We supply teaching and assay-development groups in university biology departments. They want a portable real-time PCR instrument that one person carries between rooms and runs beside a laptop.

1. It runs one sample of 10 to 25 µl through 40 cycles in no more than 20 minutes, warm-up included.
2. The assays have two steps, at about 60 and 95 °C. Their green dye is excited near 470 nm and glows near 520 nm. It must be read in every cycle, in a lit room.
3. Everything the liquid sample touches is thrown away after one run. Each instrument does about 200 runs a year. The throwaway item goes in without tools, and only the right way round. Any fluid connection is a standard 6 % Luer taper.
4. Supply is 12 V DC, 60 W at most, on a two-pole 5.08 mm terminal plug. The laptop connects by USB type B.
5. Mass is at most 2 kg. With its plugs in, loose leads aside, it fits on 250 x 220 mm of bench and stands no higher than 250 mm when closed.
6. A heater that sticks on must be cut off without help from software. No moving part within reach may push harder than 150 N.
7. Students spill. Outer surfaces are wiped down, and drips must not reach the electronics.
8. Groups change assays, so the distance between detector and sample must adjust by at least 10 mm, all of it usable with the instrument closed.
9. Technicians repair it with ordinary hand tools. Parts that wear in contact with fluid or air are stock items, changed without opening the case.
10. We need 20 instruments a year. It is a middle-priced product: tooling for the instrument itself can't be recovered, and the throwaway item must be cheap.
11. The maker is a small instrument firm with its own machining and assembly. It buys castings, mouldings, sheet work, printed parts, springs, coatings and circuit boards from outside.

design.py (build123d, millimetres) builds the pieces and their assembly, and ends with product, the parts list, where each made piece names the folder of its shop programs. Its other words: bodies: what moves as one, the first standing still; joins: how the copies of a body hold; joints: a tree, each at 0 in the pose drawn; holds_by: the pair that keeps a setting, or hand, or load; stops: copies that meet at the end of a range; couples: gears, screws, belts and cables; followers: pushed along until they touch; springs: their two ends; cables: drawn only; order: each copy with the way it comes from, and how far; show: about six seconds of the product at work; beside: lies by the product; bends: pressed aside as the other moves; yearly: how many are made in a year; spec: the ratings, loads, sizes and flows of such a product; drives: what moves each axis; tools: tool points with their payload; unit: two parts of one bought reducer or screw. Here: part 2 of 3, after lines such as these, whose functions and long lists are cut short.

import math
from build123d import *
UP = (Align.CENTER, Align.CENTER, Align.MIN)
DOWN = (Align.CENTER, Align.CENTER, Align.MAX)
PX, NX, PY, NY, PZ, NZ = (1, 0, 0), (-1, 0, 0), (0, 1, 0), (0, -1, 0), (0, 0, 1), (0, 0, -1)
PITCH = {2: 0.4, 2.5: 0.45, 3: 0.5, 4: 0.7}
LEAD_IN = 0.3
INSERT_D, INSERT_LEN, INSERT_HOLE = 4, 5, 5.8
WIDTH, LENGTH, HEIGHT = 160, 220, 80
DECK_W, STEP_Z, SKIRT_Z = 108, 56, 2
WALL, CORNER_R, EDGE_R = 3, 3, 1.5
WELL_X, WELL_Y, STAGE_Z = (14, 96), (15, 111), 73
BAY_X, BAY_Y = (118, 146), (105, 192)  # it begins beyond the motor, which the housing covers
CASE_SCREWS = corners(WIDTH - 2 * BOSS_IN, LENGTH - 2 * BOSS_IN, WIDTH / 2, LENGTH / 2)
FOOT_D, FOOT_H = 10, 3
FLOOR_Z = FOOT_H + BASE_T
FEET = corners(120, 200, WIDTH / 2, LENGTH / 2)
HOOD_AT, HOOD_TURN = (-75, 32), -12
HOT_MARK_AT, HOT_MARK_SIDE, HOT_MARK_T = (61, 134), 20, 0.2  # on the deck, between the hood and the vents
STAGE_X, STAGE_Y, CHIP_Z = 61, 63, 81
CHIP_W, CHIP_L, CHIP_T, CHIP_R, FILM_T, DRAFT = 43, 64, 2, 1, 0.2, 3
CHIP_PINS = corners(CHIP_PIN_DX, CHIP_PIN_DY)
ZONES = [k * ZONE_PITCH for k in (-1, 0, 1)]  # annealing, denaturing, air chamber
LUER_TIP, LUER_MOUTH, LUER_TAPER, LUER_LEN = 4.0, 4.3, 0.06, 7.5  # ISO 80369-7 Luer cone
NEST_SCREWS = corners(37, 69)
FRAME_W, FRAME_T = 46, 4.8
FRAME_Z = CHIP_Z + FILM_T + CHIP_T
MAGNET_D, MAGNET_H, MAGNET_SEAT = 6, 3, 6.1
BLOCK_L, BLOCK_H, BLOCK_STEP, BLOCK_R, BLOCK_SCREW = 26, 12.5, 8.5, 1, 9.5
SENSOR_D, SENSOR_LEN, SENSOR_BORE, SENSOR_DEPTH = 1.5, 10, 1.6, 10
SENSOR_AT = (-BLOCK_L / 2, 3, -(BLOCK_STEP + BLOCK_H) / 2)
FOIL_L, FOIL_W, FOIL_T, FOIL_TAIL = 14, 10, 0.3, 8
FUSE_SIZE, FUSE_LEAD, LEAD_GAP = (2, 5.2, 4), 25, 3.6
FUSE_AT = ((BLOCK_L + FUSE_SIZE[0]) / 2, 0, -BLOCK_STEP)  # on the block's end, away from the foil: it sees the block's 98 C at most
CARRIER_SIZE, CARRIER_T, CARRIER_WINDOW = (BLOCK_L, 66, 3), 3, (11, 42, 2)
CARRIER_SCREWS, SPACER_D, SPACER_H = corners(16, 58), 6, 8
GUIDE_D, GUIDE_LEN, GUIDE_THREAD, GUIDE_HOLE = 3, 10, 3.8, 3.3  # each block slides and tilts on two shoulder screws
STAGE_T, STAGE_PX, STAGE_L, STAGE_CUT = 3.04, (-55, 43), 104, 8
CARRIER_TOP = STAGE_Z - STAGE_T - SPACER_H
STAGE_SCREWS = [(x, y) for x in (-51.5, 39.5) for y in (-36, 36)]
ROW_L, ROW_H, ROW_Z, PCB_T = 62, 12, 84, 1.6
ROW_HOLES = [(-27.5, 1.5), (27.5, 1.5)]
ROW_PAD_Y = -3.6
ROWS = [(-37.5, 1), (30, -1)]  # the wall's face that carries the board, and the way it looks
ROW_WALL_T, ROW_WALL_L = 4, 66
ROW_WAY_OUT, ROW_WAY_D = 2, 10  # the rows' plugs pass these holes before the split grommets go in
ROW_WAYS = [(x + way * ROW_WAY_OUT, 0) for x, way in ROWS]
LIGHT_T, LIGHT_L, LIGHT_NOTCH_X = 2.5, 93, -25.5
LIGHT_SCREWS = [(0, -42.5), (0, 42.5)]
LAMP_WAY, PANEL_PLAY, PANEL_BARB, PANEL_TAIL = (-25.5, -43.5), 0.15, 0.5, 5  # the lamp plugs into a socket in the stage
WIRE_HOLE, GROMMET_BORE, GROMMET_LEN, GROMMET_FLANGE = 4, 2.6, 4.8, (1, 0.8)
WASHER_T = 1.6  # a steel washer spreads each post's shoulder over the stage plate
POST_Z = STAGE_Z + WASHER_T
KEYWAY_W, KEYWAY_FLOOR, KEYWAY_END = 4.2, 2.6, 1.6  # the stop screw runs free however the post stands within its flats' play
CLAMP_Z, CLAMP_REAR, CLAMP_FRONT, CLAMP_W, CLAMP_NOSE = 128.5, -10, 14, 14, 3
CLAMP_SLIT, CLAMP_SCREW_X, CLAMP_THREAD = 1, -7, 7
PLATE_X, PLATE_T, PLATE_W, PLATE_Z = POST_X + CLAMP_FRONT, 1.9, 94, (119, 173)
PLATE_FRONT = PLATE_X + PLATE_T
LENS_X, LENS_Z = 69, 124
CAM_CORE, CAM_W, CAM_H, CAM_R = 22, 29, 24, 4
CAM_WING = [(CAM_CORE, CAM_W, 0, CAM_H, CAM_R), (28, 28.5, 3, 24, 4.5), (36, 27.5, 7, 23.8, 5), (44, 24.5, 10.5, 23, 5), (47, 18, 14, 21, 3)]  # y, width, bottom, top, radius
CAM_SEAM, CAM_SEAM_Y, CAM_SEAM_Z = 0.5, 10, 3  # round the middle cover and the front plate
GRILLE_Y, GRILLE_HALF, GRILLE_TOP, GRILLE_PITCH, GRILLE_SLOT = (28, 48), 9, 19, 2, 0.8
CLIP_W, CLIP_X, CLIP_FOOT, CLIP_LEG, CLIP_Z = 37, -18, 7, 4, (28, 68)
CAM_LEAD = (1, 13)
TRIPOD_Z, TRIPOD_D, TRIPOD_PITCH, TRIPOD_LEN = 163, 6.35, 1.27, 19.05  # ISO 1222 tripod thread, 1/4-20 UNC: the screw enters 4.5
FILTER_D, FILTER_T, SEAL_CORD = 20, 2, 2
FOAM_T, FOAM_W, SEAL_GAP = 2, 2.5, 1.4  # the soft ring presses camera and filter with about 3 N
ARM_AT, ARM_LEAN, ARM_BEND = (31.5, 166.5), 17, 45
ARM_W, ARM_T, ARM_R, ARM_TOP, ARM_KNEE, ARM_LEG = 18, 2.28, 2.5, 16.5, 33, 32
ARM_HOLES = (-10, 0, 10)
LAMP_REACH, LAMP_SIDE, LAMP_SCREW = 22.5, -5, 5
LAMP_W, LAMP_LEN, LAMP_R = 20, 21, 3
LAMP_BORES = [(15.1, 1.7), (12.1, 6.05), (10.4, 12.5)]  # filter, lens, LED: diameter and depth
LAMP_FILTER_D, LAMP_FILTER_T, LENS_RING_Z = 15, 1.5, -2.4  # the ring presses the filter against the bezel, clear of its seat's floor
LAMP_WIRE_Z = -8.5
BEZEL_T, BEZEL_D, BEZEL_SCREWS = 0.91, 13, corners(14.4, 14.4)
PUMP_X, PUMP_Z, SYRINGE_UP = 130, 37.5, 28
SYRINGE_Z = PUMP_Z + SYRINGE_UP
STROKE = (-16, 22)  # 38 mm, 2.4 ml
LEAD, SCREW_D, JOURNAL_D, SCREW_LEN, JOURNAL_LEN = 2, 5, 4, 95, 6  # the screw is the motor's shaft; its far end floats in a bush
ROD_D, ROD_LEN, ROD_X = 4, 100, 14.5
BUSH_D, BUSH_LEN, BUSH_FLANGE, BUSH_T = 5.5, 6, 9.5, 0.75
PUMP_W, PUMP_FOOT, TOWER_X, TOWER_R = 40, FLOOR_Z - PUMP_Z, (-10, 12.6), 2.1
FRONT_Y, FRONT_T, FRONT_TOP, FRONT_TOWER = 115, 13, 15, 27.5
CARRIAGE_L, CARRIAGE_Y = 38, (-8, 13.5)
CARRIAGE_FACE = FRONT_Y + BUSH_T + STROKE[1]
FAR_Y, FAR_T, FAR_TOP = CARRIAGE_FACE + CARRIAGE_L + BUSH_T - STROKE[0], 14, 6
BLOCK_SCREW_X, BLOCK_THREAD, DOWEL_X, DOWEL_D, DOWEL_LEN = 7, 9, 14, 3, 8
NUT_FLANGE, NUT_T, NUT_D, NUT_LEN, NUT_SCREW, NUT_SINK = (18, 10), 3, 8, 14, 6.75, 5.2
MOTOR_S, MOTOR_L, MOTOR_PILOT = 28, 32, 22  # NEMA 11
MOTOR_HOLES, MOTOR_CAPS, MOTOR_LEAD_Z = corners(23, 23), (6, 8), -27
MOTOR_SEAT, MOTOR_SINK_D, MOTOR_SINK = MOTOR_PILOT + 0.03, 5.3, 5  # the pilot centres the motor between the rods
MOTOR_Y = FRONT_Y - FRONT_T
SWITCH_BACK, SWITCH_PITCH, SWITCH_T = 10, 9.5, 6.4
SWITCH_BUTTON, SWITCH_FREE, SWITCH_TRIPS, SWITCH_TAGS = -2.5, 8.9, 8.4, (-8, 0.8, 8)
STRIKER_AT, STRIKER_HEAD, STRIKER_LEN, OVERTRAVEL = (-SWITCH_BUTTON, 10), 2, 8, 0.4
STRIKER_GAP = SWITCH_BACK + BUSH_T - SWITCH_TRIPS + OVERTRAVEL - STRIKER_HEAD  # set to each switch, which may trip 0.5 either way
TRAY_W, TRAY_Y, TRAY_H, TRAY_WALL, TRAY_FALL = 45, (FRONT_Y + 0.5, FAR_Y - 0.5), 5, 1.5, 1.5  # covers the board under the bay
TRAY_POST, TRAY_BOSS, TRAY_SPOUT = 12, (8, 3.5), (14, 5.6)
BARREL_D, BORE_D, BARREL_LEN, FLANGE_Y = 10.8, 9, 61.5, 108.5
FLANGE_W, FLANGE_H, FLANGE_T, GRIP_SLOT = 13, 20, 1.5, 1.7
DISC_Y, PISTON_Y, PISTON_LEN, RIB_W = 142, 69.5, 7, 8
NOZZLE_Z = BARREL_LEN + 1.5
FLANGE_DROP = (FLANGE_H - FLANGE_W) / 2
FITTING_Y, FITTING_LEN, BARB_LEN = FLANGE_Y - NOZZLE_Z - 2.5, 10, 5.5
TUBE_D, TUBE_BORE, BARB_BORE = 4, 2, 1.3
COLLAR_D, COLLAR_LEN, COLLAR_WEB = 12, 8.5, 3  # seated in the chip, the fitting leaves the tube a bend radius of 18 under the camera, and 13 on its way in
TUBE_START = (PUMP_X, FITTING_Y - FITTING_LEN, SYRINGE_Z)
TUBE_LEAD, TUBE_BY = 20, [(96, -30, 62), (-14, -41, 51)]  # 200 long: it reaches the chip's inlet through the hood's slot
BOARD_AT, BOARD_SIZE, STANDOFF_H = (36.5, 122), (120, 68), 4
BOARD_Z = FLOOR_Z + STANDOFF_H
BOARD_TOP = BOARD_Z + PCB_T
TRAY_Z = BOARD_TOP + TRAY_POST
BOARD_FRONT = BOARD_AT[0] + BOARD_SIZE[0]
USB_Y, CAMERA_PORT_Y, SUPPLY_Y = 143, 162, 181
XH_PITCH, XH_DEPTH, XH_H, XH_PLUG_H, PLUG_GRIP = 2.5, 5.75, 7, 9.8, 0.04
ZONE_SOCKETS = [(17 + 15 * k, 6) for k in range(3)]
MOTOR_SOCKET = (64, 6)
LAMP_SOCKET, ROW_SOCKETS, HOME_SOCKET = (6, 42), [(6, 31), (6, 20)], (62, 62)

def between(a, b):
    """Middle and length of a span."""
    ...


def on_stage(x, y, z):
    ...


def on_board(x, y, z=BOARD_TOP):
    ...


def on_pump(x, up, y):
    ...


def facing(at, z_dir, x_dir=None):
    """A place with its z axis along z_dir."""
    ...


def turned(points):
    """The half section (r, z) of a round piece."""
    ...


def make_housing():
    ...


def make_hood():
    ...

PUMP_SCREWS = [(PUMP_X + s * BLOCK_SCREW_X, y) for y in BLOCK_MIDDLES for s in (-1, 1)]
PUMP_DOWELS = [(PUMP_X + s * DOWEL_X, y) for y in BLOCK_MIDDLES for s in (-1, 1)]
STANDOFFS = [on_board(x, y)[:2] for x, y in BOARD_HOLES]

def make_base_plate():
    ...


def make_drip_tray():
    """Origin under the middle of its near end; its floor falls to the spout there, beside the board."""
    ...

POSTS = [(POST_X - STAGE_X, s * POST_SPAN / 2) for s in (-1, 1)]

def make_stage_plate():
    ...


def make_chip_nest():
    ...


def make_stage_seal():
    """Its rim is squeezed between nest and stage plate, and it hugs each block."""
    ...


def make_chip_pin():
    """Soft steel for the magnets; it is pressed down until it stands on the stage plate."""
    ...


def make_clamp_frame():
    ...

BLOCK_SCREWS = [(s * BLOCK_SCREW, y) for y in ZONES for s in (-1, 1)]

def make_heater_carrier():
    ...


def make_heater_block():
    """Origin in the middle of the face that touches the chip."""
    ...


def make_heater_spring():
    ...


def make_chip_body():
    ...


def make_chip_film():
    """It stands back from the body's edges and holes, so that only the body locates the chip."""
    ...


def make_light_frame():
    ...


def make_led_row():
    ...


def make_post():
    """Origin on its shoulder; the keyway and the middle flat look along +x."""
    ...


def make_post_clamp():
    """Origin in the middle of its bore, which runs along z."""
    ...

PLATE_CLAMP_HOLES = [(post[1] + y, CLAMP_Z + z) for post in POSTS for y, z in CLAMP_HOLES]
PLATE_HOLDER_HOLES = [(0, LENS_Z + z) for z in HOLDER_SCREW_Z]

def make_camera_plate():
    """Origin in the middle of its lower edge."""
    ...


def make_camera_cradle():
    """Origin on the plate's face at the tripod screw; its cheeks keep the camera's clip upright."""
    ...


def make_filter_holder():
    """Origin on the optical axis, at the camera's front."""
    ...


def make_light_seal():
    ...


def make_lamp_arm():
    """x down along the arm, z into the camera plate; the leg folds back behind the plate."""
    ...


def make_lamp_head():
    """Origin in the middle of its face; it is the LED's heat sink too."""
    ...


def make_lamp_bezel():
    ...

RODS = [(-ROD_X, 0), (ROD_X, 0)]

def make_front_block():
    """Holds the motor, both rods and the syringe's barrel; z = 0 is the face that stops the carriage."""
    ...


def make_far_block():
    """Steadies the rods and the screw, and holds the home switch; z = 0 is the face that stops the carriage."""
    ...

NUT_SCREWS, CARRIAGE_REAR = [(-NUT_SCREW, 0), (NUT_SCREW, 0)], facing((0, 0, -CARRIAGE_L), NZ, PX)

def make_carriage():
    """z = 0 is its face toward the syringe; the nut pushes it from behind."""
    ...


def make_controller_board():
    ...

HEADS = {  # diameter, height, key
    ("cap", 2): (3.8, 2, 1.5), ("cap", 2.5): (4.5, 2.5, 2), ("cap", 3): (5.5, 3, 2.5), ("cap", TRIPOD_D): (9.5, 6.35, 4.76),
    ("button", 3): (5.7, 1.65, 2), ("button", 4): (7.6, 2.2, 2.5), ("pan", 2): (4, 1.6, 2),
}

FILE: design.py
def make_screw(kind, d, length):
    head_d, head_h, key = HEADS[kind, d]
    r = head_d / 2
    with BuildPart() as screw:
        with BuildSketch(Plane.XZ):
            with BuildLine():
                Polyline((r, 0), (d / 2, 0), (d / 2, 0.12 * d - length), (0.38 * d, -length), (0, -length), (0, head_h))
                if kind == "cap":
                    Polyline((0, head_h), (0.92 * r, head_h), (r, 0.9 * head_h), (r, 0))
                else:
                    rim, flat = (0.25, 0.45 * r) if kind == "button" else (0.7, 0.6 * r)
                    Line((0, head_h), (flat, head_h))
                    RadiusArc((flat, head_h), (r, rim), 1.1 * r)
                    Line((r, rim), (r, 0))
            make_face()
        revolve(axis=Axis.Z)
        with BuildSketch(Plane.XY.offset(head_h)):
            if kind == "pan":
                Rectangle(key, 0.5)
                Rectangle(0.5, key)
            else:
                RegularPolygon(key / 2, 6, major_radius=False)
        extrude(amount=-0.55 * head_h, mode=Mode.SUBTRACT)
    return screw.part


def make_set_screw(length):
    with BuildPart() as screw:
        Cylinder(3 / 2, length, align=DOWN)
        chamfer(screw.edges().sort_by(Axis.Z)[0], 0.36)
        with BuildSketch():
            RegularPolygon(1.5 / 2, 6, major_radius=False)
        extrude(amount=-0.39 * length, mode=Mode.SUBTRACT)
    return screw.part


def make_shoulder_screw():
    r, top = GUIDE_D / 2, GUIDE_LEN + 2
    with BuildPart() as screw:
        revolve(turned([
            (0, -GUIDE_THREAD), (0.8, -GUIDE_THREAD), (1, 0.2 - GUIDE_THREAD), (1, -0.8), (0.75, -0.8), (0.75, 0), (r, 0), (r, GUIDE_LEN), (r + 1, GUIDE_LEN), (r + 1, top - 0.2), (r + 0.8, top), (0, top),
        ]), Axis.Z)
        with BuildSketch(Plane.XY.offset(top)):
            RegularPolygon(1, 6, major_radius=False)
        extrude(amount=-1.2, mode=Mode.SUBTRACT)
    return screw.part


def make_striker():
    with BuildPart() as screw:
        with BuildSketch():
            RegularPolygon(5.5 / 2, 6, major_radius=False)
        extrude(amount=STRIKER_HEAD)
        Cylinder(3 / 2, STRIKER_LEN, align=DOWN)
        chamfer(screw.edges().sort_by(Axis.Z)[0], 0.36)
    return screw.part


def make_nut(across, bore, high):
    with BuildPart() as nut:
        with BuildSketch():
            RegularPolygon(across / 2, 6, major_radius=False)
            Circle(bore / 2, mode=Mode.SUBTRACT)
        extrude(amount=high)
    return nut.part


def make_standoff(high, across=5.5):
    with BuildPart() as standoff:
        Cylinder(0.59 * across, high, align=UP)
        chamfer(standoff.edges().filter_by(GeomType.CIRCLE), 0.08 * across)
        with BuildSketch():
            RegularPolygon(across / 2, 6, major_radius=False, rotation=30)
        extrude(amount=high, mode=Mode.INTERSECT)
        Hole(3 / 2)
    return standoff.part


def make_ring(outer, bore, high, align=UP):
    """A washer, a spacer or an insert."""
    with BuildPart() as ring:
        Cylinder(outer / 2, high, align=align)
        Hole(bore / 2)
    return ring.part


def make_pin(d, length, edge=0.2):
    """A rod, a magnet, a sensor or a glass filter."""
    with BuildPart() as pin:
        Cylinder(d / 2, length, align=UP)
        chamfer(pin.edges().filter_by(GeomType.CIRCLE), edge)
    return pin.part


def make_grooved_pin(d, length):
    """Three ridges along its lower half bite into the block; they are drawn as fitted."""
    with BuildPart() as pin:
        add(make_pin(d, length))
        with BuildSketch(Plane.XY.offset(0.5)):
            with PolarLocations(d / 2 - 0.26, 3, 60):
                Circle(0.3)
        extrude(amount=length / 2 - 0.5)
    return pin.part


def make_o_ring(bore, cord):
    with BuildPart() as ring:
        Torus((bore + cord) / 2, cord / 2)
    return ring.part


def make_grommet(hole, grip=None):
    """z = 0 is the underside of its flange. With a grip length it has a lip that snaps out behind the wall."""
    r, bore, (rim, flange_t) = hole / 2 - 0.02, GROMMET_BORE / 2, GROMMET_FLANGE
    lip = [(r, -grip), (hole / 2 + 0.5, -grip)] if grip else []
    with BuildPart() as grommet:
        revolve(turned([(bore, flange_t), (hole / 2 + rim, flange_t), (hole / 2 + rim, 0), (r, 0), *lip, (r, -GROMMET_LEN), (bore, -GROMMET_LEN)]), Axis.Z)
    return grommet.part


def make_bay_seal():
    """Drawn as squeezed between the front block and the housing; it keeps drips off the motor."""
    with BuildPart() as seal:
        Box(PUMP_W, BAY_Y[0] - MOTOR_Y, STEP_Z - WALL - PUMP_Z - FRONT_TOP, align=UP)
    return seal.part


def make_hot_mark():
    """A triangle that points away from the user; its print isn't drawn."""
    with BuildPart() as mark:
        with BuildSketch() as outline:
            RegularPolygon(HOT_MARK_SIDE / math.sqrt(3), 3, rotation=180)
            fillet(outline.vertices(), 1.5)
        extrude(amount=HOT_MARK_T)
    return mark.part


def make_foot():
    with BuildPart() as foot:
        Cone(0.42 * FOOT_D, FOOT_D / 2, FOOT_H, align=DOWN)
    return foot.part


def make_bush():
    r, low = BUSH_D / 2 + 0.03, BUSH_T - BUSH_LEN  # sold oversize for a reamed bore
    with BuildPart() as bush:
        revolve(turned([(ROD_D / 2 + 0.02, low), (r - 0.3, low), (r, low + 0.5), (r, 0), (BUSH_FLANGE / 2, 0), (BUSH_FLANGE / 2, BUSH_T), (ROD_D / 2 + 0.02, BUSH_T)]), Axis.Z)
    return bush.part


def make_lead_screw():
    """z = 0 is the motor's face; the motor's own preloaded bearings take the thrust."""
    r, j, shoulder, inside = SCREW_D / 2, JOURNAL_D / 2, SCREW_LEN - JOURNAL_LEN, 1.2 - MOTOR_CAPS[0]
    with BuildPart() as screw:
        revolve(turned([(0, inside), (r, inside), (r, shoulder), (j, shoulder), (j, SCREW_LEN - LEAD_IN), (j - LEAD_IN, SCREW_LEN), (0, SCREW_LEN)]), Axis.Z)
    return screw.part


def make_lead_nut():
    with BuildPart() as nut:
        with BuildSketch():
            RectangleRounded(*NUT_FLANGE, 4)
        extrude(amount=NUT_T)
        Cylinder(NUT_D / 2, NUT_LEN - NUT_T, align=DOWN)
        Hole(SCREW_D / 2 + 0.02)
        with Locations(*NUT_SCREWS):
            Hole(1.1)
    return nut.part


def motor_section(top, tall):
    with BuildPart() as block:
        with Locations((0, 0, top)):
            Box(MOTOR_S, MOTOR_S, tall, align=DOWN)
        chamfer(block.edges().filter_by(Axis.Z), 2.5)
    return block.part


def make_motor_caps():
    with BuildPart() as caps:
        add(motor_section(0, MOTOR_CAPS[0]))
        Cylinder(MOTOR_PILOT / 2, 2, align=UP)
        with Locations((0, 0, 2)):
            Hole(SCREW_D / 2 + 0.1, MOTOR_CAPS[0] + 1)
        with Locations(*MOTOR_HOLES):
            Cylinder(2.5 / 2, 2.5, align=DOWN, mode=Mode.SUBTRACT)
        add(motor_section(MOTOR_CAPS[1] - MOTOR_L, MOTOR_CAPS[1]))
        with Locations((-MOTOR_S / 2, 0, MOTOR_LEAD_Z)):  # where the four leads come out
            Box(2, 6, 2.5, mode=Mode.SUBTRACT)
    return caps.part


def make_motor_stator():
    return motor_section(-MOTOR_CAPS[0], MOTOR_L - sum(MOTOR_CAPS))


def make_switch_case():
    with BuildPart() as case:
        with Locations((0, 2.2)):
            Box(19.8, 10.2, SWITCH_T, align=UP)
        chamfer(case.edges().filter_by(Axis.Z), 0.4)
        with Locations((-SWITCH_PITCH / 2, 0), (SWITCH_PITCH / 2, 0)):
            Hole(2.35 / 2)
        with Locations(facing((SWITCH_BUTTON, 5.1, SWITCH_T / 2), PY)):
            Cylinder(1.05, 2.4, align=UP, mode=Mode.SUBTRACT)
    return case.part


def make_switch_button():
    with BuildPart() as button:
        with Locations(facing((SWITCH_BUTTON, SWITCH_FREE, SWITCH_T / 2), PY)):
            Cylinder(1, 2.8, align=DOWN)
        fillet(button.edges().sort_by(Axis.Y)[-1], 0.4)
    return button.part


def make_switch_tags():
    with BuildPart() as tags:
        with Locations(*[(x, -6.1, SWITCH_T / 2) for x in SWITCH_TAGS]):
            Box(0.5, 6.4, 3.2)
        with Locations(facing((0, -7.1, SWITCH_T / 2), PX)):
            Hole(0.8)
    return tags.part


def make_syringe_barrel():
    r, bore, tip = BARREL_D / 2, BORE_D / 2, NOZZLE_Z + LUER_LEN + 1
    root = (LUER_TIP + LUER_TAPER * (LUER_LEN + 1)) / 2
    with BuildPart() as barrel:
        revolve(turned([
            (bore, -FLANGE_T), (r, -FLANGE_T), (r, BARREL_LEN + 0.5), (4.8, NOZZLE_Z), (4.8, tip - 2), (4, tip - 2), (4, NOZZLE_Z),  # lock collar
            (root, NOZZLE_Z), (LUER_TIP / 2, tip), (1, tip), (1, BARREL_LEN), (bore, BARREL_LEN),  # male Luer cone
        ]), Axis.Z)
        with BuildSketch():
            SlotOverall(FLANGE_H, FLANGE_W, rotation=90)
            Circle(bore, mode=Mode.SUBTRACT)
        extrude(amount=-FLANGE_T)
        for k in range(1, 13):  # a tick each 0.25 ml
            with BuildSketch(Plane.XY.offset(BARREL_LEN - k * 250 / (math.pi * bore**2))):
                Circle(r + 1)
                Circle(r - 0.12, mode=Mode.SUBTRACT)
                with Locations((3, 5)):
                    Rectangle(8, 3 if k % 2 else 8, mode=Mode.INTERSECT)
            extrude(amount=0.4, mode=Mode.SUBTRACT)
    return barrel.part


ROD_END = DISC_Y - PISTON_Y - PISTON_LEN


def make_syringe_plunger():
    """z = 0 is the front of its thumb disc."""
    with BuildPart() as plunger:
        Cylinder(FLANGE_W / 2, FLANGE_T, align=DOWN)
        Box(RIB_W, 1, ROD_END, align=UP)
        Box(1, RIB_W, ROD_END, align=UP)
        with Locations((0, 0, ROD_END)):
            Cylinder(BORE_D / 2 - 0.3, 1, align=DOWN)
            Cylinder(2, 4, align=UP)
    return plunger.part


def make_syringe_piston():
    lip, waist = BORE_D / 2, BORE_D / 2 - 0.4
    with BuildPart() as piston:
        revolve(turned([(2, 0), (lip, 0), (lip, 1.5), (waist, 2), (waist, 4.5), (lip, 5), (lip, PISTON_LEN - 0.6), (0, PISTON_LEN), (0, 4), (2, 4)]), Axis.Z)
    return piston.part


def barb(z):
    """The outline of a hose barb that starts at z, up to its bore; it stretches the tube along its whole length."""
    shank, crest = TUBE_BORE / 2 + 0.1, TUBE_BORE / 2 + 0.35
    return [(shank, z), (shank, z + 2.5), (crest, z + 2.5), (TUBE_BORE / 2, z + BARB_LEN), (BARB_BORE / 2, z + BARB_LEN)]


def make_syringe_fitting():
    """Female Luer lock with a barb; z = 0 is its mouth."""
    mouth = (LUER_TIP + LUER_TAPER * (LUER_LEN - 1.5)) / 2
    with BuildPart() as fitting:
        revolve(turned([(mouth, 0), (3.9, 0), (3.9, 1), (3.2, 1), (3.2, FITTING_LEN), *barb(FITTING_LEN), (BARB_BORE / 2, LUER_LEN), (mouth - LUER_TAPER * LUER_LEN / 2, LUER_LEN)]), Axis.Z)
        with BuildSketch(Plane.XY.offset(5)):
            RegularPolygon(4, 6, major_radius=False)
            Circle(3, mode=Mode.SUBTRACT)
        extrude(amount=4)
    return fitting.part


def make_chip_fitting():
    """Male Luer with a fluted collar and a barb; z = 0 is where the tube ends."""
    root, tip, r = (LUER_TIP + LUER_TAPER * LUER_LEN) / 2, -COLLAR_WEB - LUER_LEN, COLLAR_D / 2
    with BuildPart() as fitting:
        revolve(turned([(r, 0), *barb(0), (BARB_BORE / 2, tip), (LUER_TIP / 2, tip), (root, -COLLAR_WEB), (4, -COLLAR_WEB), (4, -COLLAR_LEN), (r, -COLLAR_LEN)]), Axis.Z)
        with BuildSketch():
            with PolarLocations(r - 0.3, 8):
                Circle(1.1)
        extrude(amount=-COLLAR_LEN)
    return fitting.part


def tube_path():
    with BuildLine() as path:
        leg = Line((0, 0, 0), Vector(NY) * TUBE_LEAD)
        for by in TUBE_BY:
            leg = TangentArc(leg @ 1, Vector(by) - Vector(TUBE_START), tangent=leg % 1)
        Line(leg @ 1, leg @ 1 + (leg % 1) * (BARB_LEN + 1))
    return path.wire()


TUBE_END, TUBE_WAY = tuple(Vector(TUBE_START) + tube_path() @ 1), tuple(tube_path() % 1)


def make_air_tube():
    with BuildPart() as tube:
        with BuildSketch(Plane.XZ):
            Circle(TUBE_D / 2)
            Circle(TUBE_BORE / 2, mode=Mode.SUBTRACT)
        sweep(path=tube_path())
    return tube.part


def make_webcam():
    """Origin in the middle of its front glass, which looks down; its folded clip stands up behind."""
    leg_x = CLIP_X + CLIP_FOOT + 0.5
    with BuildPart() as wing:
        for y, wide, low, high, radius in CAM_WING:
            with BuildSketch(Plane.XZ.offset(y)):
                with Locations((0, between(low, high)[0])):
                    RectangleRounded(wide, between(low, high)[1], radius)
        loft()
        with BuildSketch():  # the microphone's mesh
            with Locations(*[(x, -between(*GRILLE_Y)[0]) for x in range(-GRILLE_HALF, GRILLE_HALF + 1, GRILLE_PITCH)]):
                Rectangle(GRILLE_SLOT, between(*GRILLE_Y)[1])
            with Locations(*[(0, -y) for y in range(GRILLE_Y[0] + GRILLE_PITCH, CAM_WING[-2][0], 2 * GRILLE_PITCH)]):
                Rectangle(2 * GRILLE_HALF, GRILLE_SLOT)
        extrude(amount=GRILLE_TOP, mode=Mode.SUBTRACT)
        for y, wide, low, high, radius in CAM_WING:
            with BuildSketch(Plane.XZ.offset(y - 0.6)):
                with Locations((0, between(low, high)[0])):
                    RectangleRounded(wide - 1.2, between(low, high)[1] - 1.2, radius - 0.6)
        loft()
    with BuildPart() as camera:
        with BuildSketch(Plane.XZ):
            RectangleRounded(CAM_W, CAM_H, CAM_R, align=(Align.CENTER, Align.MIN))
        extrude(amount=CAM_CORE, both=True)
        with BuildSketch(Plane.XZ.offset(CAM_SEAM_Y), Plane.XZ.offset(-CAM_SEAM_Y)):
            with Locations((0, CAM_H / 2)):
                Rectangle(CAM_W + 2, CAM_H + 2)
                RectangleRounded(CAM_W - 2 * CAM_SEAM, CAM_H - 2 * CAM_SEAM, CAM_R - CAM_SEAM, mode=Mode.SUBTRACT)
            Rectangle(CAM_W + 2, 2 * CAM_SEAM_Z, mode=Mode.SUBTRACT)
        extrude(amount=CAM_SEAM / 2, both=True, mode=Mode.SUBTRACT)
        with Locations((-CAM_W / 2, 0, CAM_SEAM_Z), (CAM_W / 2, 0, CAM_SEAM_Z)):
            Box(3 * CAM_SEAM, 2 * CAM_CORE, CAM_SEAM, mode=Mode.SUBTRACT)
        add([wing.part, wing.part.mirror(Plane.XZ)])
        Cylinder(7, 3, align=UP, mode=Mode.SUBTRACT)
        with Locations((*CAM_LEAD, CAM_H)):
            Cone(3, 2.2, 4, align=UP)
        with BuildSketch(Plane.XZ) as clip:
            with Locations((CLIP_X, CLIP_Z[0])):
                Rectangle(CLIP_FOOT, between(*CLIP_Z)[1], align=Align.MIN)
            fillet(clip.vertices(), 1.5)
            with Locations((leg_x, CAM_H - 1)):
                Rectangle(CLIP_LEG, CLIP_Z[1] - CAM_H + 1, align=Align.MIN)
        extrude(amount=CLIP_W / 2, both=True)
        with BuildPart(facing((leg_x - 1, 0, CLIP_Z[1]), PY)) as knuckle:
            Cylinder(4, CLIP_W - 3)
            fillet(knuckle.edges().filter_by(GeomType.CIRCLE), 2.5)
        with Locations(facing((CLIP_X, 0, TRIPOD_Z - LENS_Z), PX)):
            Cylinder(TRIPOD_D / 2, CLIP_FOOT, align=UP, mode=Mode.SUBTRACT)
    return camera.part


def make_webcam_lens():
    with BuildPart() as lens:
        Cylinder(7, 3, align=UP)
    return lens.part


def make_lamp_lens():
    with BuildPart() as lens:
        with BuildSketch(Plane.XZ):
            with BuildLine():
                TangentArc((0, 4.34), (6, 1.5), tangent=(1, 0))
                Polyline((6, 1.5), (6, 0), (0, 0), (0, 4.34))
            make_face()
        revolve(axis=Axis.Z)
    return lens.part


def make_power_led():
    with BuildPart() as led:
        Cylinder(5, PCB_T, align=UP)
        with Locations((0, 0, PCB_T)):
            Box(3.5, 3.5, 0.8, align=UP)
        with Locations((0, 0, PCB_T + 0.8)):
            Sphere(1.5)
    return led.part


def make_foil_heater():
    with BuildPart() as foil:
        Box(FOIL_L, FOIL_W, FOIL_T, align=DOWN)
        with Locations((0, (FOIL_W - FOIL_T) / 2)):
            Box(6, FOIL_T, FOIL_TAIL, align=DOWN)
    return foil.part


def make_thermal_fuse():
    with BuildPart() as fuse:
        Box(*FUSE_SIZE, align=DOWN)
        with Locations((0, -LEAD_GAP / 2, -FUSE_SIZE[2]), (0, LEAD_GAP / 2, -FUSE_SIZE[2])):
            Cylinder(0.3, FUSE_LEAD, align=DOWN)
    return fuse.part


def xh_width(poles):
    return (poles - 1) * XH_PITCH + 4.9


def make_harness_socket(poles):
    with BuildPart() as socket:
        Box(xh_width(poles), XH_DEPTH, XH_H, align=UP)
        with Locations((0, 0, 2)):
            Box(xh_width(poles) - 1.6, XH_DEPTH - 1.6, XH_H, align=UP, mode=Mode.SUBTRACT)
        with Locations((0, -XH_DEPTH / 2, 3)):  # key slot
            Box(1.5, 2, XH_H, align=UP, mode=Mode.SUBTRACT)
    return socket.part


def make_panel_socket():
    """It snaps into the stage plate from below; z = 0 is the top of its flange."""
    x, socket_body = xh_width(2) / 2, make_harness_socket(2)
    with BuildPart() as socket:
        add(socket_body)
        Box(2 * x + 2, XH_DEPTH + 2, 1, align=DOWN)
        Box(2 * x - 1.6, XH_DEPTH - 1.6, PANEL_TAIL, align=DOWN)
        with BuildSketch(Plane.XZ):
            Polygon((x, STAGE_T), (x + PANEL_BARB, STAGE_T), (x, XH_H), align=None)
            mirror(about=Plane.YZ)
        extrude(amount=1.5, both=True)
    return socket.part


def make_harness_plug(poles):
    with BuildPart() as plug:
        with Locations((0, 0, 2)):
            Box(xh_width(poles) - 1.6, XH_DEPTH - 1.6 + PLUG_GRIP, XH_PLUG_H - 2, align=UP)
        with Locations((0, 0.8 - XH_DEPTH / 2, 3.2)):  # key
            Box(1.3, 1.4, XH_PLUG_H - 3.2, align=UP)
    return plug.part


# Front sockets: origin on the board's edge, mouth toward +x. Depth, width, height; then the plug's nose and its height.
FRONT_SOCKETS = {"usb": ((16, 12, 11), (9, 8.4, 7.6), 5.5), "camera": ((11.5, 12.4, 7), (6, 10.4, 4.2), 4), "supply": ((12, 12, 8.6), (8.3, 10, 6), 4.3)}
BEHIND, AHEAD = (Align.MAX, Align.CENTER, Align.CENTER), (Align.MIN, Align.CENTER, Align.CENTER)


def make_front_socket(kind):
    size, nose, z = FRONT_SOCKETS[kind]
    with BuildPart() as socket:
        Box(*size, align=(Align.MAX, Align.CENTER, Align.MIN))
        with Locations((0, 0, z)):
            Box(*nose[:2], nose[2] - PLUG_GRIP, align=BEHIND, mode=Mode.SUBTRACT)
    return socket.part


USB_PLUG_LEN, CAMERA_PLUG_LEN, SUPPLY_PLUG_LEN, SLEEVE_LEN = 41, 12, 21, 17
CAMERA_PLUG_FLANGE = (XH_PLUG_H - XH_H, 12.3, 5.7)  # XHP-4 housing: its flange stands in the housing's window
SUPPLY_LEAD_Z, SUPPLY_BODY, SUPPLY_GRIP_H = 8, (10, 10.2, 15), 12  # MSTB 2.5, two poles at 5.08 mm


def make_usb_plug():
    """USB type B; origin as its socket's."""
    _, nose, z = FRONT_SOCKETS["usb"]
    with BuildPart() as plug:
        with Locations((0, 0, z)):
            Box(*nose, align=BEHIND)
        for x, side, radius in ((0, 11.5, 1.5), (20, 11.5, 1.5), (25, 10.5, 3), (32, 8, 3.9)):
            with BuildSketch(Plane((x, 0, z), x_dir=PY, z_dir=PX)):
                RectangleRounded(side, side, radius)
        loft(ruled=True)
        with Locations(facing((USB_PLUG_LEN, 0, z), PX)):
            Cylinder(2.7, 9, align=DOWN)
        with Locations(*[facing((USB_PLUG_LEN - 3 * k, 0, z), PX) for k in range(3)]):  # ribs of the bend guard
            Cylinder(3.6, 1.8, align=DOWN)
    return plug.part


def make_camera_plug():
    _, nose, z = FRONT_SOCKETS["camera"]
    with BuildPart() as plug:
        with Locations((0, 0, z)):
            Box(CAMERA_PLUG_LEN, 10.6, 8, align=AHEAD)
        chamfer(plug.edges().group_by(Axis.X)[-1], 1.5)
        with Locations((0, 0, z)):
            Box(*CAMERA_PLUG_FLANGE, align=AHEAD)
            Box(*nose, align=BEHIND)
    return plug.part


def make_supply_plug():
    """The screw terminals stand in the housing's window, the cable grip outside."""
    _, nose, z = FRONT_SOCKETS["supply"]
    long, wide, high = SUPPLY_BODY
    with BuildPart() as plug:
        for size in (SUPPLY_BODY, (SUPPLY_PLUG_LEN, wide, SUPPLY_GRIP_H)):
            Box(*size, align=(Align.MIN, Align.CENTER, Align.MIN))
        chamfer(plug.edges().filter_by(Axis.X), 0.6)
        with Locations((0, 0, z)):
            Box(*nose, align=BEHIND)
        with Locations((long / 2, -2.54, high), (long / 2, 2.54, high)):
            Hole(1.7, 2)
    return plug.part


def make_supply_sleeve():
    with BuildPart() as sleeve:
        with Locations(facing((SUPPLY_PLUG_LEN, 0, SUPPLY_LEAD_Z), PX)):
            Cone(4, 3, SLEEVE_LEN, align=UP)
    return sleeve.part


# ---------------------------------------------------------------- places


def pump_place(y, up=0):
    return facing(on_pump(0, up, y), NY, PX)


def point(place, x=0, y=0, z=0):
    return tuple((place * Pos(x, y, z)).position)


def heading(place, x=0, y=0, z=0):
    return tuple(Vector(point(place, x, y, z)) - place.position)


OVER = Rot(180, 0, 0)
STAGE = Pos(on_stage(0, 0, STAGE_Z))
HEATERS = [Pos(on_stage(0, y, CHIP_Z)) for y in ZONES]
ROW_PLACES = [facing(on_stage(x, 0, ROW_Z), (way, 0, 0), (0, way, 0)) for x, way in ROWS]
POST_PLACES = [Location(on_stage(x, y, POST_Z), (0, 0, -math.copysign(90, y))) for x, y in POSTS]
CLAMPS = [Location(on_stage(x, y, CLAMP_Z), (180 * (y > 0), 0, 0)) for x, y in POSTS]
CAMERA = Pos(LENS_X, STAGE_Y, LENS_Z)
ARM = facing((PLATE_X, *ARM_AT), PX, (0, math.sin(math.radians(ARM_LEAN)), -math.cos(math.radians(ARM_LEAN))))
LAMP = ARM * Pos(ARM_KNEE, 0, 0) * Rot(0, ARM_BEND, 0) * Pos(LAMP_REACH, LAMP_SIDE, LAMP_LEN)
FRONT, FAR, CARRIAGE = (pump_place(y) for y in (FRONT_Y, FAR_Y, CARRIAGE_FACE))
MOTOR_PLACE = facing(on_pump(0, 0, MOTOR_Y), PY, PX)
SWITCH = Location(on_pump(0, FAR_TOP, FAR_Y + SWITCH_BACK), (0, 0, 180))
USB, CAMERA_PORT, SUPPLY = (Pos(BOARD_FRONT, y, BOARD_TOP) for y in (USB_Y, CAMERA_PORT_Y, SUPPLY_Y))
FOUR_POLE = [Pos(on_board(*at)) for at in (*ZONE_SOCKETS, MOTOR_SOCKET)]
TWO_POLE = [Location(on_board(*at), (0, 0, turn)) for at, turn in ((ROW_SOCKETS[0], 90), (ROW_SOCKETS[1], 90), (HOME_SOCKET, 0))]
THREE_POLE = Location(on_board(*LAMP_SOCKET), (0, 0, 90))  # the 5 V lamp's plug is too wide for the rows' 12 V sockets; its middle pole is empty
LAMP_PLUG = Pos(on_stage(*LAMP_WAY, STAGE_Z - STAGE_T))
CHIP_FITTING = facing(TUBE_END, -Vector(TUBE_WAY))
GRIP_SCREW_LEN = 8
GRIP_SCREWS = [(SYRINGE_Z - FLANGE_DROP, FLANGE_Y), (SYRINGE_Z, DISC_Y)]

if __name__ == "__main__":
    insert, standoff, tray_post = make_ring(INSERT_D, 3, INSERT_LEN, DOWN), make_standoff(STANDOFF_H), make_standoff(TRAY_POST)
    button = {length: make_screw("button", 3, length) for length in (6, 8, 10, 12, 20)}
    cap_2x6, cap_2x8, cap_3x8 = make_screw("cap", 2, 6), make_screw("cap", 2, 8), make_screw("cap", 3, 8)
    pan_2x5, pan_2x12, cap_25x10, cap_25x12 = make_screw("pan", 2, 5), make_screw("pan", 2, 12), make_screw("cap", 2.5, 10), make_screw("cap", 2.5, 12)
    button_4x12, washer, wide_washer = make_screw("button", 4, 12), make_ring(12, 4.3, WASHER_T), make_ring(12, 6.4, WASHER_T)
    nut, set_screw, spacer = {2: make_nut(4, 2, 1.6), 3: make_nut(5.5, 3, 2.4)}, make_set_screw(4), make_ring(SPACER_D, 3.2, SPACER_H)
    foot, dowel, rod, bush = make_foot(), make_grooved_pin(DOWEL_D, DOWEL_LEN), make_pin(ROD_D, ROD_LEN, 0.4), make_bush()
    block, foil, fuse, sensor = make_heater_block(), make_foil_heater(), make_thermal_fuse(), make_pin(SENSOR_D, SENSOR_LEN)
    spring, guide, chip_pin, magnet = make_heater_spring(), make_shoulder_screw(), make_chip_pin(), make_pin(MAGNET_D, MAGNET_H)
    row, post, clamp, grommet = make_led_row(), make_post(), make_post_clamp(), make_grommet(ROW_WAY_D, STAGE_T)
    socket, plug = ({poles: make(poles) for poles in (2, 3, 4)} for make in (make_harness_socket, make_harness_plug))
    under_base, under_stage = FOOT_H, STAGE_Z - STAGE_T
    assembly = Compound(children=[
        Location() * make_housing(),  # Housing-1
        Pos(*HOT_MARK_AT, HEIGHT) * make_hot_mark(),  # Hot mark-1
        Location((*HOOD_AT, 0), (0, 0, HOOD_TURN)) * make_hood(),  # Hood-1
        Pos(0, 0, FOOT_H) * make_base_plate(),  # Base plate-1
        *[Pos(x, y, FOOT_H) * foot for x, y in FEET],  # Foot
        *[Pos(x, y, FLOOR_Z) * OVER * insert for x, y in CASE_SCREWS],  # Case insert
        *[Pos(x, y, under_base) * OVER * button[8] for x, y in CASE_SCREWS],  # Case screw
        # controller
        *[Pos(x, y, FLOOR_Z) * standoff for x, y in STANDOFFS],  # Standoff
        *[Pos(x, y, under_base) * OVER * button[12] for x, y in STANDOFFS],  # Standoff screw
        Pos(*BOARD_AT, BOARD_Z) * make_controller_board(),  # Controller board-1
        *[Pos(x, y, BOARD_TOP) * nut[3] for x, y in STANDOFFS[:2]],  # Board nut
        *[Pos(x, y, BOARD_TOP) * tray_post for x, y in STANDOFFS[2:]],  # Tray post
        Pos(PUMP_X, TRAY_Y[0], TRAY_Z) * make_drip_tray(),  # Drip tray-1
        *[Pos(x, y, TRAY_Z + TRAY_BOSS[1]) * button[8] for x, y in STANDOFFS[2:]],  # Tray screw
        *[place * socket[4] for place in FOUR_POLE],  # Four-pole socket
        *[place * plug[4] for place in FOUR_POLE],  # Four-pole plug
        THREE_POLE * socket[3],  # Three-pole socket-1
        THREE_POLE * plug[3],  # Three-pole plug-1
        *[place * socket[2] for place in TWO_POLE],  # Two-pole socket
        *[place * plug[2] for place in TWO_POLE],  # Two-pole plug
        USB * make_front_socket("usb"),  # USB socket-1
        USB * make_usb_plug(),  # USB plug-1
        CAMERA_PORT * make_front_socket("camera"),  # Camera socket-1
        CAMERA_PORT * make_camera_plug(),  # Camera plug-1
        SUPPLY * make_front_socket("supply"),  # Supply socket-1
        SUPPLY * make_supply_plug(),  # Supply plug-1
        SUPPLY * make_supply_sleeve(),  # Supply sleeve-1
        # syringe pump
        FRONT * make_front_block(),  # Front block-1
        Pos(PUMP_X, between(MOTOR_Y, BAY_Y[0])[0], PUMP_Z + FRONT_TOP) * make_bay_seal(),  # Bay seal-1
        FAR * make_far_block(),  # Far block-1
        *[Pos(x, y, FOOT_H + DOWEL_LEN) * OVER * dowel for x, y in PUMP_DOWELS],  # Dowel
        *[Pos(x, y, under_base) * OVER * button[10] for x, y in PUMP_SCREWS],  # Pump screw
        *[FRONT * Pos(x, y, FRONT_T - ROD_LEN) * rod for x, y in RODS],  # Guide rod
        MOTOR_PLACE * make_motor_caps(),  # Motor caps-1
        MOTOR_PLACE * make_motor_stator(),  # Motor stator-1
        MOTOR_PLACE * make_lead_screw(),  # Lead screw-1
        *[MOTOR_PLACE * Pos(x, y, FRONT_T - MOTOR_SINK) * cap_25x10 for x, y in MOTOR_HOLES],  # Motor screw
        CARRIAGE * make_carriage(),  # Carriage-1
        CARRIAGE * CARRIAGE_REAR * Pos(0, 0, -NUT_SINK) * make_lead_nut(),  # Lead nut-1
        *[CARRIAGE * CARRIAGE_REAR * Pos(x, y, NUT_T - NUT_SINK) * cap_2x8 for x, y in NUT_SCREWS],  # Nut screw
        *[CARRIAGE * end * Pos(x, y) * bush for end in (Location(), CARRIAGE_REAR) for x, y in RODS],  # Bush
        FAR * bush,  # Screw bush-1
        CARRIAGE * facing((*STRIKER_AT, -CARRIAGE_L - STRIKER_GAP), NZ) * make_striker(),  # Striker-1
        SWITCH * make_switch_case(),  # Home switch-1
        SWITCH * make_switch_button(),  # Home switch button-1
        SWITCH * make_switch_tags(),  # Home switch tags-1
        *[SWITCH * Pos(s * SWITCH_PITCH / 2, 0, SWITCH_T) * pan_2x12 for s in (-1, 1)],  # Switch screw
        pump_place(FLANGE_Y, SYRINGE_UP) * make_syringe_barrel(),  # Syringe barrel-1
        pump_place(DISC_Y, SYRINGE_UP) * make_syringe_plunger(),  # Syringe plunger-1
        pump_place(PISTON_Y + PISTON_LEN, SYRINGE_UP) * make_syringe_piston(),  # Syringe piston-1
        *[facing((PUMP_X + FLANGE_W / 2 + GRIP_SCREW_LEN, y + FLANGE_T / 2, z), PX) * button[GRIP_SCREW_LEN] for z, y in GRIP_SCREWS],  # Grip screw
        pump_place(FITTING_Y, SYRINGE_UP) * make_syringe_fitting(),  # Syringe fitting-1
        Pos(TUBE_START) * make_air_tube(),  # Air tube-1
        CHIP_FITTING * make_chip_fitting(),  # Chip fitting-1
        # stage
        STAGE * Pos(0, 0, -STAGE_T) * make_stage_plate(),  # Stage plate-1
        *[Pos(on_stage(x, y, STAGE_Z)) * OVER * insert for x, y in STAGE_SCREWS],  # Stage insert
        *[Pos(on_stage(x, y, under_stage)) * OVER * cap_3x8 for x, y in STAGE_SCREWS],  # Stage screw
        *[Pos(on_stage(x, y, under_stage)) * OVER * grommet for x, y in ROW_WAYS],  # Stage grommet
        LAMP_PLUG * make_panel_socket(),  # Lamp socket-1
        LAMP_PLUG * plug[2],  # Lamp plug-1
        STAGE * make_stage_seal(),  # Stage seal-1
        STAGE * make_chip_nest(),  # Chip nest-1
        *[Pos(on_stage(x, y, under_stage)) * OVER * button[10] for x, y in NEST_SCREWS],  # Nest screw
        *[STAGE * Pos(x, y) * chip_pin for x, y in CHIP_PINS],  # Chip pin
        Pos(on_stage(0, 0, CARRIER_TOP - CARRIER_T)) * make_heater_carrier(),  # Heater carrier-1
        *[Pos(on_stage(x, y, CARRIER_TOP)) * spacer for x, y in CARRIER_SCREWS],  # Carrier spacer
        *[Pos(on_stage(x, y, CARRIER_TOP - CARRIER_T)) * OVER * button[20] for x, y in CARRIER_SCREWS],  # Carrier screw

        *[Pos(on_stage(x, y, CARRIER_TOP)) * spring for x, y in BLOCK_SCREWS],  # Heater spring
        *[place * block for place in HEATERS],  # Heater block
        *[Pos(on_stage(x, y, CHIP_Z - BLOCK_H)) * OVER * guide for x, y in BLOCK_SCREWS],  # Block screw
        *[place * Pos(0, 0, -BLOCK_H) * foil for place in HEATERS],  # Foil heater
        *[place * Pos(FUSE_AT) * fuse for place in HEATERS],  # Thermal fuse
        *[place * facing(SENSOR_AT, PX) * sensor for place in HEATERS],  # Temperature sensor
        Pos(on_stage(0, 0, CHIP_Z)) * make_chip_film(),  # Chip film-1
        Pos(on_stage(0, 0, CHIP_Z + FILM_T)) * make_chip_body(),  # Chip body-1
        Pos(on_stage(0, 0, FRAME_Z)) * make_clamp_frame(),  # Clamp frame-1
        *[Pos(on_stage(x, y, FRAME_Z + FRAME_T - MAGNET_H)) * magnet for x, y in CHIP_PINS[:2]],  # Rear magnet
        *[Pos(on_stage(x, y, FRAME_Z + FRAME_T - MAGNET_H)) * magnet for x, y in CHIP_PINS[2:]],  # Front magnet
        STAGE * make_light_frame(),  # Light frame-1
        *[STAGE * Pos(x, y, LIGHT_T) * button[6] for x, y in LIGHT_SCREWS],  # Light frame screw
        *[place * row for place in ROW_PLACES],  # LED row
        *[place * Pos(u, v, 2.2 - ROW_WALL_T) * OVER * cap_2x6 for place in ROW_PLACES for u, v in ROW_HOLES],  # Row screw
        *[place * Pos(u, v, PCB_T) * nut[2] for place in ROW_PLACES for u, v in ROW_HOLES],  # Row nut
        # camera stand
        *[place * post for place in POST_PLACES],  # Post
        *[STAGE * Pos(x, y) * wide_washer for x, y in POSTS],  # Post foot washer
        *[Pos(on_stage(x, y, under_stage)) * OVER * washer for x, y in POSTS],  # Post washer
        *[Pos(on_stage(x, y, under_stage - WASHER_T)) * OVER * button_4x12 for x, y in POSTS],  # Post screw
        *[place * clamp for place in CLAMPS],  # Post clamp
        *[place * facing((CLAMP_SCREW_X, -CLAMP_W / 2, 0), NY) * cap_25x12 for place in CLAMPS],  # Clamp screw
        *[place * facing((0, KEYWAY_FLOOR + 0.2 + 4, 0), PY) * set_screw for place in CLAMPS],  # Stop screw
        facing((PLATE_X, STAGE_Y, PLATE_Z[0]), PX, PY) * make_camera_plate(),  # Camera plate-1
        *[facing((PLATE_FRONT, STAGE_Y + y, z), PX) * cap_3x8 for y, z in PLATE_CLAMP_HOLES],  # Plate screw
        facing((PLATE_FRONT, STAGE_Y, TRIPOD_Z), PX, PY) * make_camera_cradle(),  # Camera cradle-1
        CAMERA * make_webcam(),  # Webcam-1
        CAMERA * make_webcam_lens(),  # Webcam lens-1
        facing((PLATE_X, STAGE_Y, TRIPOD_Z), NX) * wide_washer,  # Tripod washer-1
        facing((PLATE_X - WASHER_T, STAGE_Y, TRIPOD_Z), NX) * make_screw("cap", TRIPOD_D, TRIPOD_LEN),  # Tripod screw-1
        CAMERA * make_filter_holder(),  # Filter holder-1
        *[facing((PLATE_FRONT, STAGE_Y + y, z), NX) * insert for y, z in PLATE_HOLDER_HOLES],  # Holder insert
        *[facing((PLATE_X, STAGE_Y + y, z), NX) * button[6] for y, z in PLATE_HOLDER_HOLES],  # Holder screw
        CAMERA * Pos(0, 0, -SEAL_GAP - FILTER_T) * make_pin(FILTER_D, FILTER_T, 0.1),  # Emission filter-1
        CAMERA * Pos(0, 0, -SEAL_GAP) * make_light_seal(),  # Light seal-1
        # excitation lamp
        ARM * make_lamp_arm(),  # Lamp arm-1
        *[ARM * Pos(down, 0, PLATE_T) * button[8] for down in ARM_HOLES[1:]],  # Arm screw
        *[ARM * Pos(down, 0, -ARM_T) * OVER * nut[3] for down in ARM_HOLES[1:]],  # Arm nut
        LAMP * make_lamp_head(),  # Lamp head-1
        *[LAMP * Pos(s * LAMP_SCREW, 0, -LAMP_LEN - ARM_T) * OVER * button[6] for s in (-1, 1)],  # Lamp screw
        LAMP * facing((0, -LAMP_W / 2, LAMP_WIRE_Z), NY) * make_grommet(WIRE_HOLE),  # Lamp grommet-1
        LAMP * Pos(0, 0, -LAMP_BORES[2][1]) * make_power_led(),  # Blue LED-1
        LAMP * Pos(0, 0, -LAMP_BORES[1][1]) * make_lamp_lens(),  # Lamp lens-1
        LAMP * Pos(0, 0, LENS_RING_Z) * make_o_ring(8, SEAL_CORD),  # Lens ring-1
        LAMP * Pos(0, 0, -LAMP_FILTER_T) * make_pin(LAMP_FILTER_D, LAMP_FILTER_T, 0.1),  # Excitation filter-1
        LAMP * make_lamp_bezel(),  # Lamp bezel-1
        *[LAMP * Pos(x, y, BEZEL_T) * pan_2x5 for x, y in BEZEL_SCREWS],  # Bezel screw
    ])


def copies(name, count):
    return [f"{name}-{k + 1}" for k in range(count)]


def made(folder, material, finish, **more):
    return {"folder": folder, "material": material, "finish": finish, **more}


def bought(name, material, finish, grams, **more):
    return {"bought": name, "material": material, "finish": finish, "grams": grams, **more}


def thread(male, d, start, end, pitch=None):
    return {"male": male, "d": d, "pitch": pitch or PITCH[d], "from": list(start), "to": list(end)}


def put(names, way=None, travel=25):
    step = {"put": [names] if isinstance(names, str) else names}
    return {**step, "from": list(way), "travel": travel} if way else step


def group(name, *steps):
    return {"group": name, "steps": list(steps)}


def pairs(first, second, count, how):
    """Joins copy by copy; a name with its number stands for the same copy each time."""
    pick = lambda name, k: name if name[-1].isdigit() else f"{name}-{k + 1}"
    return [[pick(first, k), pick(second, k), how] for k in range(count)]


def wire(d, colour, *points):
    """Points are (x, y, z) on the frame, or (body, (x, y, z)); the wire runs smoothly through them."""
    named = [p if isinstance(p[0], str) else ("frame", p) for p in points]
    at = [Vector(p) for _, p in named]
    legs = [(b - a).normalized() for a, b in zip(at, at[1:])]
    gaps = [(b - a).length for a, b in zip(at, at[1:])]
    ways = [legs[0], *((a * q + b * p).normalized() for a, b, p, q in zip(legs, legs[1:], gaps, gaps[1:])), legs[-1]]
    return {"d": d, "finish": f"{colour} plastic", "through": [[body, [round(v, 2) for v in p], [round(v, 3) for v in way]] for (body, _), p, way in zip(named, at, ways)]}


def into_plug(place, poles, pole, rise=12):
    """The last two points of a wire that drops into a harness plug."""
    x = (pole - (poles - 1) / 2) * XH_PITCH
    return point(place, x, 0, XH_PLUG_H + rise), point(place, x, 0, XH_PLUG_H)


def service_loop(x):
    """Slack on the floor, so that the housing lifts clear with the harness still plugged in."""
    return (x, 34, 32), (x, 48, 13), (x, 94, 13), (x, 114, 38)


def zone_wires(body, heater, socket):
    """Board, thermal fuse, foil heater and back; and the sensor's pair. The fuse's long leads are crimped, not soldered."""
    gap, fuse_x, fuse_end = LEAD_GAP / 2, FUSE_AT[0], FUSE_AT[2] - FUSE_SIZE[2] - FUSE_LEAD
    tail_y, tail_end = (FOIL_W - FOIL_T) / 2, -BLOCK_H - FOIL_TAIL
    on = lambda *points: [(body, point(heater, *p)) for p in points]
    to_board = lambda pole: (*service_loop(socket.position.X + (pole - 1.5) * XH_PITCH), *into_plug(socket, 4, pole))
    link = [(fuse_x, -gap, fuse_end), (fuse_x, -gap, fuse_end - 1), ((fuse_x + gap) / 2, (tail_y - gap) / 2, fuse_end - 7), (gap, tail_y, fuse_end - 1), (gap, tail_y, tail_end - 4), (gap, tail_y, tail_end)]
    x, y, z = SENSOR_AT
    sensor_way = lambda side: [(x, y + side, z), (x - 0.5, y + side, z), (x - 3, y + side, z - 3), (x - 3, y + side, z - 20)]
    return [
        wire(1, "red", *on((fuse_x, gap, fuse_end), (fuse_x, gap, fuse_end - 4)), *to_board(0)),
        wire(1, "red", *on(*link)),
        wire(1, "red", *on((-gap, tail_y, tail_end), (-gap, tail_y, tail_end - 8)), *to_board(1)),
        *[wire(0.6, "white", *on(*sensor_way(side)), *to_board(pole)) for side, pole in ((-0.35, 2), (0.35, 3))],
    ]


def row_wires(row, socket, lane):
    over = ROW_WAY_OUT - PCB_T
    way = [(1, ROW_PAD_Y, 0), (1, ROW_PAD_Y, 0.5), (0.6, ROW_PAD_Y - 2.5, 1.6), (0.33, -9, over), (0.33, -15, over), (0.33, -24, over)]
    return [
        wire(1, colour, *[point(row, u * part, v, PCB_T + out) for part, v, out in way], *service_loop(lane + 2 * pole), *into_plug(socket, 2, pole))
        for pole, (u, colour) in enumerate(((-LEAD_GAP / 2, "red"), (LEAD_GAP / 2, "black")))
    ]


def lamp_wires(pole):
    """From the LED to its plug on the stage, and from the socket under it to the board."""
    side = 1.2 * (pole - 0.5)
    x, y, z = point(LAMP_PLUG, (pole - 0.5) * XH_PITCH, 0, -PANEL_TAIL)
    pad = (4.2 * side, 0.5, PCB_T + 0.3 - LAMP_BORES[2][1])
    on_lamp = [("camera", point(LAMP, *p)) for p in (pad, (side, -6, LAMP_WIRE_Z), (side, -LAMP_W / 2 - 1.5, LAMP_WIRE_Z))]
    loop = [("camera", (x, 27.5, 108)), ("camera", (x, 26, 113)), ("camera", (x, 22, 117)), ("camera", (x, 18, 113))]
    return [
        wire(1, "dark red", *on_lamp, *loop, *into_plug(LAMP_PLUG, 2, pole, 5)),
        wire(1, "dark red", (x, y, z), (x, y, z - 5), *service_loop(22 + side), *into_plug(THREE_POLE, 3, 2 * pole)),
    ]


def motor_wire(pole, colour):
    y = (pole - 1.5) * 1.2
    start = [point(MOTOR_PLACE, 1 - MOTOR_S / 2 - out, y, MOTOR_LEAD_Z) for out in (0, 6)]
    x = FOUR_POLE[3].position.X + (pole - 1.5) * XH_PITCH
    return wire(1, colour, *start, (x, 90, 35), (x, 112, 36), *into_plug(FOUR_POLE[3], 4, pole, 8))


def switch_wire(pole, tag):
    tip = [point(SWITCH, tag, -8.3, SWITCH_T / 2 - down) for down in (1.6, 4)]
    return wire(1, "blue", *tip, (tip[0][0] - 7, 211, 33 + 3 * pole), (106, 210, 34 + 3 * pole), (98, 198, 40), *into_plug(TWO_POLE[2], 2, pole))


# Rails: 12 V from an outside 60 W adapter, by the green plug, a 3 A fuse and a transistor against reversal; 2.5 A at most are drawn.
#   12 V switched, 2 A: the same behind a high-side switch that drops out when the watchdog resets the controller; heaters and motor.
#   5 V, 2 A from the converter on the board: controller, hub, camera, sensors and the blue lamp.
# Motor: A4988 driver at 0.67 A a phase, four-pole plug 4. Home switch: its closed contact to an input, two-pole plug 3.
# Heaters 1 to 3: 24 ohm, 0.5 A each, low-side switch and thermal fuse in series; with their Pt1000 on four-pole plugs 1 to 3.
# White rows: 12 V by a 250 mA fuse, one low-side switch, 60 mA each, two-pole plugs 1 and 2.
# Blue lamp: 350 mA current sink, the three-pole plug, then the socket and plug on the stage.
# Camera: yellow plug to the board's USB hub; the beige USB plug leads to the laptop; each has a TVS array at its socket. There is no brake, fan or stop button.
HEATER_BODIES = ("annealing heater", "denaturing heater", "chamber heater")
CAMERA_OUT = point(CAMERA, *CAM_LEAD, CAM_H + 4)
USB_OUT, SUPPLY_OUT = point(USB, USB_PLUG_LEN, 0, FRONT_SOCKETS["usb"][2]), point(SUPPLY, SUPPLY_PLUG_LEN + SLEEVE_LEN, 0, SUPPLY_LEAD_Z)
CAMERA_IN = point(CAMERA_PORT, CAMERA_PLUG_LEN, 0, FRONT_SOCKETS["camera"][2])
ahead = lambda p, mm: (p[0] + mm, p[1], p[2])
CABLES = [
    *[lead for zone in zip(HEATER_BODIES, HEATERS, FOUR_POLE) for lead in zone_wires(*zone)],
    *[lead for place, socket, lane in zip(ROW_PLACES, TWO_POLE, (30, 40)) for lead in row_wires(place, socket, lane)],
    *[lead for pole in range(2) for lead in lamp_wires(pole)],
    *[motor_wire(pole, colour) for pole, colour in enumerate(("black", "green", "red", "blue"))],
    *[switch_wire(pole, tag) for pole, tag in enumerate(SWITCH_TAGS[::2])],
    wire(3.2, "black", *[("camera", p) for p in (CAMERA_OUT, (*CAMERA_OUT[:2], CAMERA_OUT[2] + 2), (69.5, 69, 166), (68, 56, 177), (65, 42, 182), (54, 36, 181), (41, 42, 178), (26, 50, 174), (17, 55, 158))],
         (10, 80, 95), (10, 104, 86), (10, 130, 86), (16, 180, 98), (45, 226, 116), (85, 236, 76), (115, 238, 50), (155, 232, 23), (182, 202, 28), (191, 180, 29), (188, 166, 19), ahead(CAMERA_IN, 3), CAMERA_IN),
    wire(4.5, "#9a9080", USB_OUT, ahead(USB_OUT, 10), (226, 146, 14), (240, 156, 2.3)),
    wire(4.5, "grey", SUPPLY_OUT, ahead(SUPPLY_OUT, 2), (211, 176, 14), (221, 164, 3), (232, 140, 2.3)),
]

ALU, SHEET_ALU, BLACK = "aluminium 6061-T6", "aluminium 5052-H32", "black anodised"
MOTOR_NAME = "NEMA 11 lead screw stepper motor 28 x 32, 0.06 N m, rolled screw 5 x 2, 95 long, with journal and anti-backlash nut"
SWITCH_NAME = "subminiature microswitch 20 x 10 x 6.4, 5 A 250 V, solder"
BUSH_NAME = "flanged plain bush 4 x 5.5 x 6, flange 9.5, plastic"
SYRINGE_NAME = "disposable syringe 3 ml, Luer lock"
WEBCAM_NAME = "USB webcam 1080p with clip and 1/4-20 thread, 5 V 0.5 A"
SUPPLY_NAME = "terminal plug MSTB 2.5, 2 poles, 5.08 mm, 12 A, with cable grip and sleeve"
STANDARD = {
    "ISO7380 M3x6": ["Light frame screw", "Holder screw", "Lamp screw"],
    "ISO7380 M3x8": ["Case screw", "Tray screw", "Grip screw", "Arm screw"],
    "ISO7380 M3x10": ["Pump screw", "Nest screw"],
    "ISO7380 M3x12": ["Standoff screw"],
    "ISO7380 M3x20": ["Carrier screw"],
    "ISO7380 M4x12": ["Post screw"],
    "ISO4762 M2x6": ["Row screw"],
    "ISO4762 M2x8": ["Nut screw"],
    "ISO4762 M2.5x10": ["Motor screw"],  # the motor's threads are only 2.5 deep
    "ISO4762 M2.5x12": ["Clamp screw"],
    "ISO4762 M3x8": ["Stage screw", "Plate screw"],
    "ISO7045 M2x5": ["Bezel screw"],
    "ISO7045 M2x12": ["Switch screw"],
    "ISO4026 M3x4": ["Stop screw"],
    "ISO4032 M2": ["Row nut"],
    "ISO4032 M3": ["Board nut", "Arm nut"],
    "ISO7089 M6": ["Post foot washer", "Tripod washer"],
    "INSERT M3x5": ["Case insert", "Stage insert", "Holder insert"],
    "FOOT 10x3": ["Foot"],
    "ORING 8x2": ["Lens ring"],
}
BRIGHT = ("Plate screw", "Arm screw", "Grip screw", "Clamp screw", "Bezel screw")
# The tube is joined at home. With the 214 ul of air ahead of the plug hot and saturated, 0.8 and 2.1 bar hold it in the two zones.
HOME, ANNEAL, DENATURE = STROKE[0] + OVERTRAVEL, 7, 19.5
MOST_BAR, MOST_THRUST = 3.1, 24  # at the end of the stroke against a blocked chip: 20 N on the piston, and its friction
HEATER_PARTS = ("Heater block", "Foil heater", "Thermal fuse", "Temperature sensor")
HARNESS = {"Four-pole": len(FOUR_POLE), "Three-pole": 1, "Two-pole": len(TWO_POLE)}
HARNESS_SOCKETS, HARNESS_PLUGS = ([name for kind, count in HARNESS.items() for name in copies(f"{kind} {half}", count)] for half in ("socket", "plug"))
LAMP_OUT, LAMP_BACK = heading(LAMP, z=1), heading(LAMP, z=-1)

product = {
    "name": "Moving-plug real-time PCR instrument",
    "yearly": 20,
    "pieces": {
        "Housing": made("housing", "PA12", "#dcdcda paint"),
        "Hood": made("hood", "PA12", "#dcdcda paint", inside="black paint"),
        "Base plate": made("base_plate", SHEET_ALU, BLACK),
        "Controller board": made("controller_board", "FR4", "green"),
        "Drip tray": made("drip_tray", "PA12", "black plastic"),
        "Front block": made("front_block", ALU, BLACK),
        "Far block": made("far_block", "acetal (POM)", "black plastic"),
        "Carriage": made("carriage", "acetal (POM)", "black plastic"),
        "Stage plate": made("stage_plate", SHEET_ALU, "aluminium"),
        "Chip nest": made("chip_nest", "phenolic laminate", "black plastic"),
        "Chip pin": made("chip_pin", "free-cutting steel 11SMnPb30", "nickel"),
        "Stage seal": made("stage_seal", "silicone", "black rubber"),
        "Heater carrier": made("heater_carrier", "phenolic laminate", "brown plastic"),
        "Heater block": made("heater_block", ALU, BLACK),
        "Heater spring": made("heater_spring", "stainless steel 304", "stainless steel"),
        "Chip body": made("chip_body", "PC", "clear"),
        "Chip film": made("chip_film", "PC", "clear"),
        "Clamp frame": made("clamp_frame", ALU, BLACK),
        "Light frame": made("light_frame", "PA12", "white paint"),
        "LED row": made("led_row", "FR4", "white"),
        "Post": made("post", "stainless steel 303", "stainless steel"),
